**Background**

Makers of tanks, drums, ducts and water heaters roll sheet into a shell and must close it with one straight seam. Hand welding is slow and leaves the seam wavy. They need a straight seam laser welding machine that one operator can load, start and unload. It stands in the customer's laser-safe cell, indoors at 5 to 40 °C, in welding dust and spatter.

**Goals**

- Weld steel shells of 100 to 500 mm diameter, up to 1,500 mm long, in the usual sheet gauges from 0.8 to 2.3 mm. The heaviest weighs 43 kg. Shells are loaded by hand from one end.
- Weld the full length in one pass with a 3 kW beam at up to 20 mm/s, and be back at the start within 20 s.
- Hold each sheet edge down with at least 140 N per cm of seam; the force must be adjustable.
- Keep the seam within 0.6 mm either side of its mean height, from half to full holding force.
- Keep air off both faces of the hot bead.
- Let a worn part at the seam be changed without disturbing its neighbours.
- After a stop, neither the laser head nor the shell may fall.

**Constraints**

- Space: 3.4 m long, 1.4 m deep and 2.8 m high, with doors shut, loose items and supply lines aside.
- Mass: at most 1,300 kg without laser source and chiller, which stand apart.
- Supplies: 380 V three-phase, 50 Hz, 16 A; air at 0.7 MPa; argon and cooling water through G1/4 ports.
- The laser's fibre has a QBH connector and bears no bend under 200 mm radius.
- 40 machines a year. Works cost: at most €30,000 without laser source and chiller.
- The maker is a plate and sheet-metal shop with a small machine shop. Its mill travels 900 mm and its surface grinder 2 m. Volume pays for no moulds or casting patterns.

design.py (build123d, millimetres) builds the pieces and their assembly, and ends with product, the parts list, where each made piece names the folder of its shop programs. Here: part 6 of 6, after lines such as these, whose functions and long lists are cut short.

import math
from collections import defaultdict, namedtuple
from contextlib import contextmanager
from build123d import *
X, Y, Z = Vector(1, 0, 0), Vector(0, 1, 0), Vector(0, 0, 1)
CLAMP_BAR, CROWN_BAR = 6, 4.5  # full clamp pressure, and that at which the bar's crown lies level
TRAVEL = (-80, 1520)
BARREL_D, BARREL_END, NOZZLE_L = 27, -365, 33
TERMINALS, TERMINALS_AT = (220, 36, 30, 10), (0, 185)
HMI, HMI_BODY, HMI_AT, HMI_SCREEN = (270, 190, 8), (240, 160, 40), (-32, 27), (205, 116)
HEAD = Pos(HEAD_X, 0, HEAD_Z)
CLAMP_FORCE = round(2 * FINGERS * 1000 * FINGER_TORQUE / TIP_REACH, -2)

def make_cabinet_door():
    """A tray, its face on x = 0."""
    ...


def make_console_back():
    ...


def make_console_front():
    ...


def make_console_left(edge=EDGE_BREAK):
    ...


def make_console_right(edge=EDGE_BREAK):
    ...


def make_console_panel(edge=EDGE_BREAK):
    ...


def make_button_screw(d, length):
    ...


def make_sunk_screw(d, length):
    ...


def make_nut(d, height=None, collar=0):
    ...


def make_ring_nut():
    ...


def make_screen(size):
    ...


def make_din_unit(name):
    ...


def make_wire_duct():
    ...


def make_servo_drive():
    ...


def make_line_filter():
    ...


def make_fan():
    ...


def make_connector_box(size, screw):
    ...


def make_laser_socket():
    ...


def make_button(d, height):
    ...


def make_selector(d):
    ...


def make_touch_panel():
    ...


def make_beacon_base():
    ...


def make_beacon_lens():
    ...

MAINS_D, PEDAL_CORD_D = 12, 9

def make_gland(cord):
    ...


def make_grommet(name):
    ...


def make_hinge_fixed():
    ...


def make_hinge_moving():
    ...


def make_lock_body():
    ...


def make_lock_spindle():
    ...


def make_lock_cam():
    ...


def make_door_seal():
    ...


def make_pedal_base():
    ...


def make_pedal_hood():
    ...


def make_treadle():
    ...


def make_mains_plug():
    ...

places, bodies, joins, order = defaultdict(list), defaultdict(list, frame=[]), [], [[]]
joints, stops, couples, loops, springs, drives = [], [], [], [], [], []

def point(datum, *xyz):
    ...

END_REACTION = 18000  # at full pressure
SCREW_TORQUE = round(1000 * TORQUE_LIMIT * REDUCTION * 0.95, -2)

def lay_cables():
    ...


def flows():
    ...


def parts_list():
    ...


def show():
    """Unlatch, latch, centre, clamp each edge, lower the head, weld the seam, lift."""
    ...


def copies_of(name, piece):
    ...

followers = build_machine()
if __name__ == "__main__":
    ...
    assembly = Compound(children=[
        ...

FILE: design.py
        *copies_of("Wire duct", make_wire_duct()),  # Wire duct
        places["Servo drive"][0] * make_servo_drive(),  # Servo drive-1
        places["Main breaker"][0] * make_din_unit("Main breaker"),  # Main breaker-1
        places["Control breaker"][0] * make_din_unit("Control breaker"),  # Control breaker-1
        places["Contactor"][0] * make_din_unit("Contactor"),  # Contactor-1
        places["Power supply"][0] * make_din_unit("Power supply"),  # Power supply-1
        places["Safety relay"][0] * make_din_unit("Safety relay"),  # Safety relay-1
        places["PLC"][0] * make_din_unit("PLC"),  # PLC-1
        places["Analogue module"][0] * make_din_unit("Analogue module"),  # Analogue module-1
        *copies_of("Relay", make_din_unit("Relay")),  # Relay
        places["Wobble driver"][0] * make_din_unit("Wobble driver"),  # Wobble driver-1
        places["Terminal strip"][0] * make_din_unit("Terminal strip"),  # Terminal strip-1
        places["Line filter"][0] * make_line_filter(),  # Line filter-1
        places["Fan"][0] * make_fan(),  # Fan-1
        places["Isolator"][0] * make_selector(60),  # Isolator-1
        *copies_of("Ring nut", make_ring_nut()),  # Ring nut
        places["Mains gland"][0] * make_gland(MAINS_D),  # Mains gland-1
        places["Pedal gland"][0] * make_gland(PEDAL_CORD_D),  # Pedal gland-1
        places["Laser socket"][0] * make_laser_socket(),  # Laser socket-1

        places["Beacon base"][0] * make_beacon_base(),  # Beacon base-1
        places["Beacon lens"][0] * make_beacon_lens(),  # Beacon lens-1
        *copies_of("Case grommet", make_grommet("Case grommet")),  # Case grommet
        places["Door seal"][0] * make_door_seal(),  # Door seal-1
        places["Cabinet door"][0] * make_cabinet_door(),  # Cabinet door-1
        places["Lock body"][0] * make_lock_body(),  # Lock body-1
        places["Lock spindle"][0] * make_lock_spindle(),  # Lock spindle-1
        places["Lock cam"][0] * make_lock_cam(),  # Lock cam-1
        *copies_of("Hinge fixed", make_hinge_fixed()),  # Hinge fixed
        *copies_of("Hinge moving", make_hinge_moving()),  # Hinge moving
        *copies_of("Sunk screw M4x16", make_sunk_screw(4, 16)),  # Sunk screw M4x16
        places["Console back"][0] * make_console_back(),  # Console back-1
        places["Console front"][0] * make_console_front(),  # Console front-1
        places["Console left"][0] * make_console_left(),  # Console left-1
        places["Console right"][0] * make_console_right(),  # Console right-1
        places["Console terminals"][0] * make_connector_box(TERMINALS, 4),  # Console terminals-1
        *copies_of("Button screw M4x12", make_button_screw(4, 12)),  # Button screw M4x12
        *copies_of("Lock nut M4", make_nut(4, collar=1.8)),  # Lock nut M4
        places["Console panel"][0] * make_console_panel(),  # Console panel-1
        places["Touch panel"][0] * make_touch_panel(),  # Touch panel-1
        places["Touch screen"][0] * make_screen(HMI_SCREEN),  # Touch screen-1
        *copies_of("Amber button", make_button(34, 13)),  # Amber button
        *copies_of("Green button", make_button(34, 13)),  # Green button
        places["Selector"][0] * make_selector(34),  # Selector-1
        places["Yellow mushroom"][0] * make_button(50, 24),  # Yellow mushroom-1
        places["Green mushroom"][0] * make_button(50, 24),  # Green mushroom-1
        places["Yellow button"][0] * make_button(34, 13),  # Yellow button-1
        places["Stop button"][0] * make_button(42, 32),  # Stop button-1
        places["Pedal base"][0] * make_pedal_base(),  # Pedal base-1
        places["Pedal hood"][0] * make_pedal_hood(),  # Pedal hood-1
        *copies_of("Treadle", make_treadle()),  # Treadle
        places["Mains plug"][0] * make_mains_plug(),  # Mains plug-1
    ])

    product = {
        "name": "Straight seam laser welding machine",
        "yearly": 40,
        "pieces": parts_list(),
        "bodies": bodies,
        "joins": joins,
        "joints": joints,
        "stops": stops,
        "couples": couples,
        "followers": followers,
        "loops": loops,
        "springs": springs,
        "drives": drives,
        "tools": [{"on": "Nozzle-1", "at": point(HEAD, 0, 0, BARREL_END - NOZZLE_L), "payload_kg": 2}],
        # Supply rails
        #   380 V 3~ 50 Hz, 10 A: plug, mains cable, isolator, line filter, main breaker.
        #   Earth: from the mains cable to the earth terminals, on to a stud each on mounting plate, frame and cabinet, and by a strap to the door.
        #   220 V 1~ (L1, N), 5 A peak: main breaker, contactor, servo drive; 2.8 A rated and 8.4 A peak on to the motor by the power cable.
        #   220 V 1~ (L2, N), 1.3 A: control breaker, power supply.
        #   24 V, 10 A, of which 4 A are drawn: safety relay, PLC, relays, wobble driver, fused terminals and all that follows.
        # Servo encoder: encoder cable to the drive; the PLC's pulse train commands the drive. The travel is level and has no brake.
        # Stop button, buttons, touch panel: console conduit. The stop button's two contacts open the safety relay, which drops the contactor,
        #   the laser's interlock, the dump valve and the feed of all valve coils. Lift and gauges lose their air, and the check valve holds
        #   the head where it is; the clamp valves are bistable, so a bank neither shuts nor lets the shell go.
        # Limit switches, latch switch, gauge switches, pressure switch, flow switches (bar and head), pedal: own cables to PLC inputs.
        #   The banks shut only with the mandrel on its seat; lift and travel run only with both gauges withdrawn.
        # Valves (front bank, rear bank, lift, gauge air): PLC outputs through the relays. Gas valve, beacon: PLC outputs. Fan: 24 V terminals.
        # Reed switches, and 24 V for camera, monitor and lamp: sensor box and its loom in the signal chain. Video: coax from camera to monitor.
        # The head's wobble motor, 24 V 1 A: wobble driver, enabled by the PLC, and a screened cable of its own in the signal chain.
        # Laser source and chiller stand apart on their own feeds: enable, interlock and 0 to 10 V leave by the socket under the cabinet.
        "cables": lay_cables(),
        "order": order[0],
        "tolerances": {"together": [["End tie", "Latch block"]]},  # the two dowel holes
        "show": show(),
        "carries": [{"on": ["Backing bar-1", "Nose bar-1"], "newtons": CLAMP_FORCE + 430}],  # both banks and the heaviest shell
        "spec": {
            "grams": 1_150_000,
            "volts": 380,
            "watts": 700,
            "work": [{"drive": "ball screw", "by": "motor", "out": "travel", "travel": TRAVEL[1] - TRAVEL[0], "newtons": 200, "rated": SCREW_TORQUE}],
            "loads": [{"on": "Latch screw-1", "newtons": END_REACTION, "way": -Z}, {"in": "Clamp hose-1", "bar": CLAMP_BAR}],
            "mates": [["Column back-1", "G1/4"], ["Monitor bracket-1", "VESA 75"]],
            "flows": flows(),
        },
    }
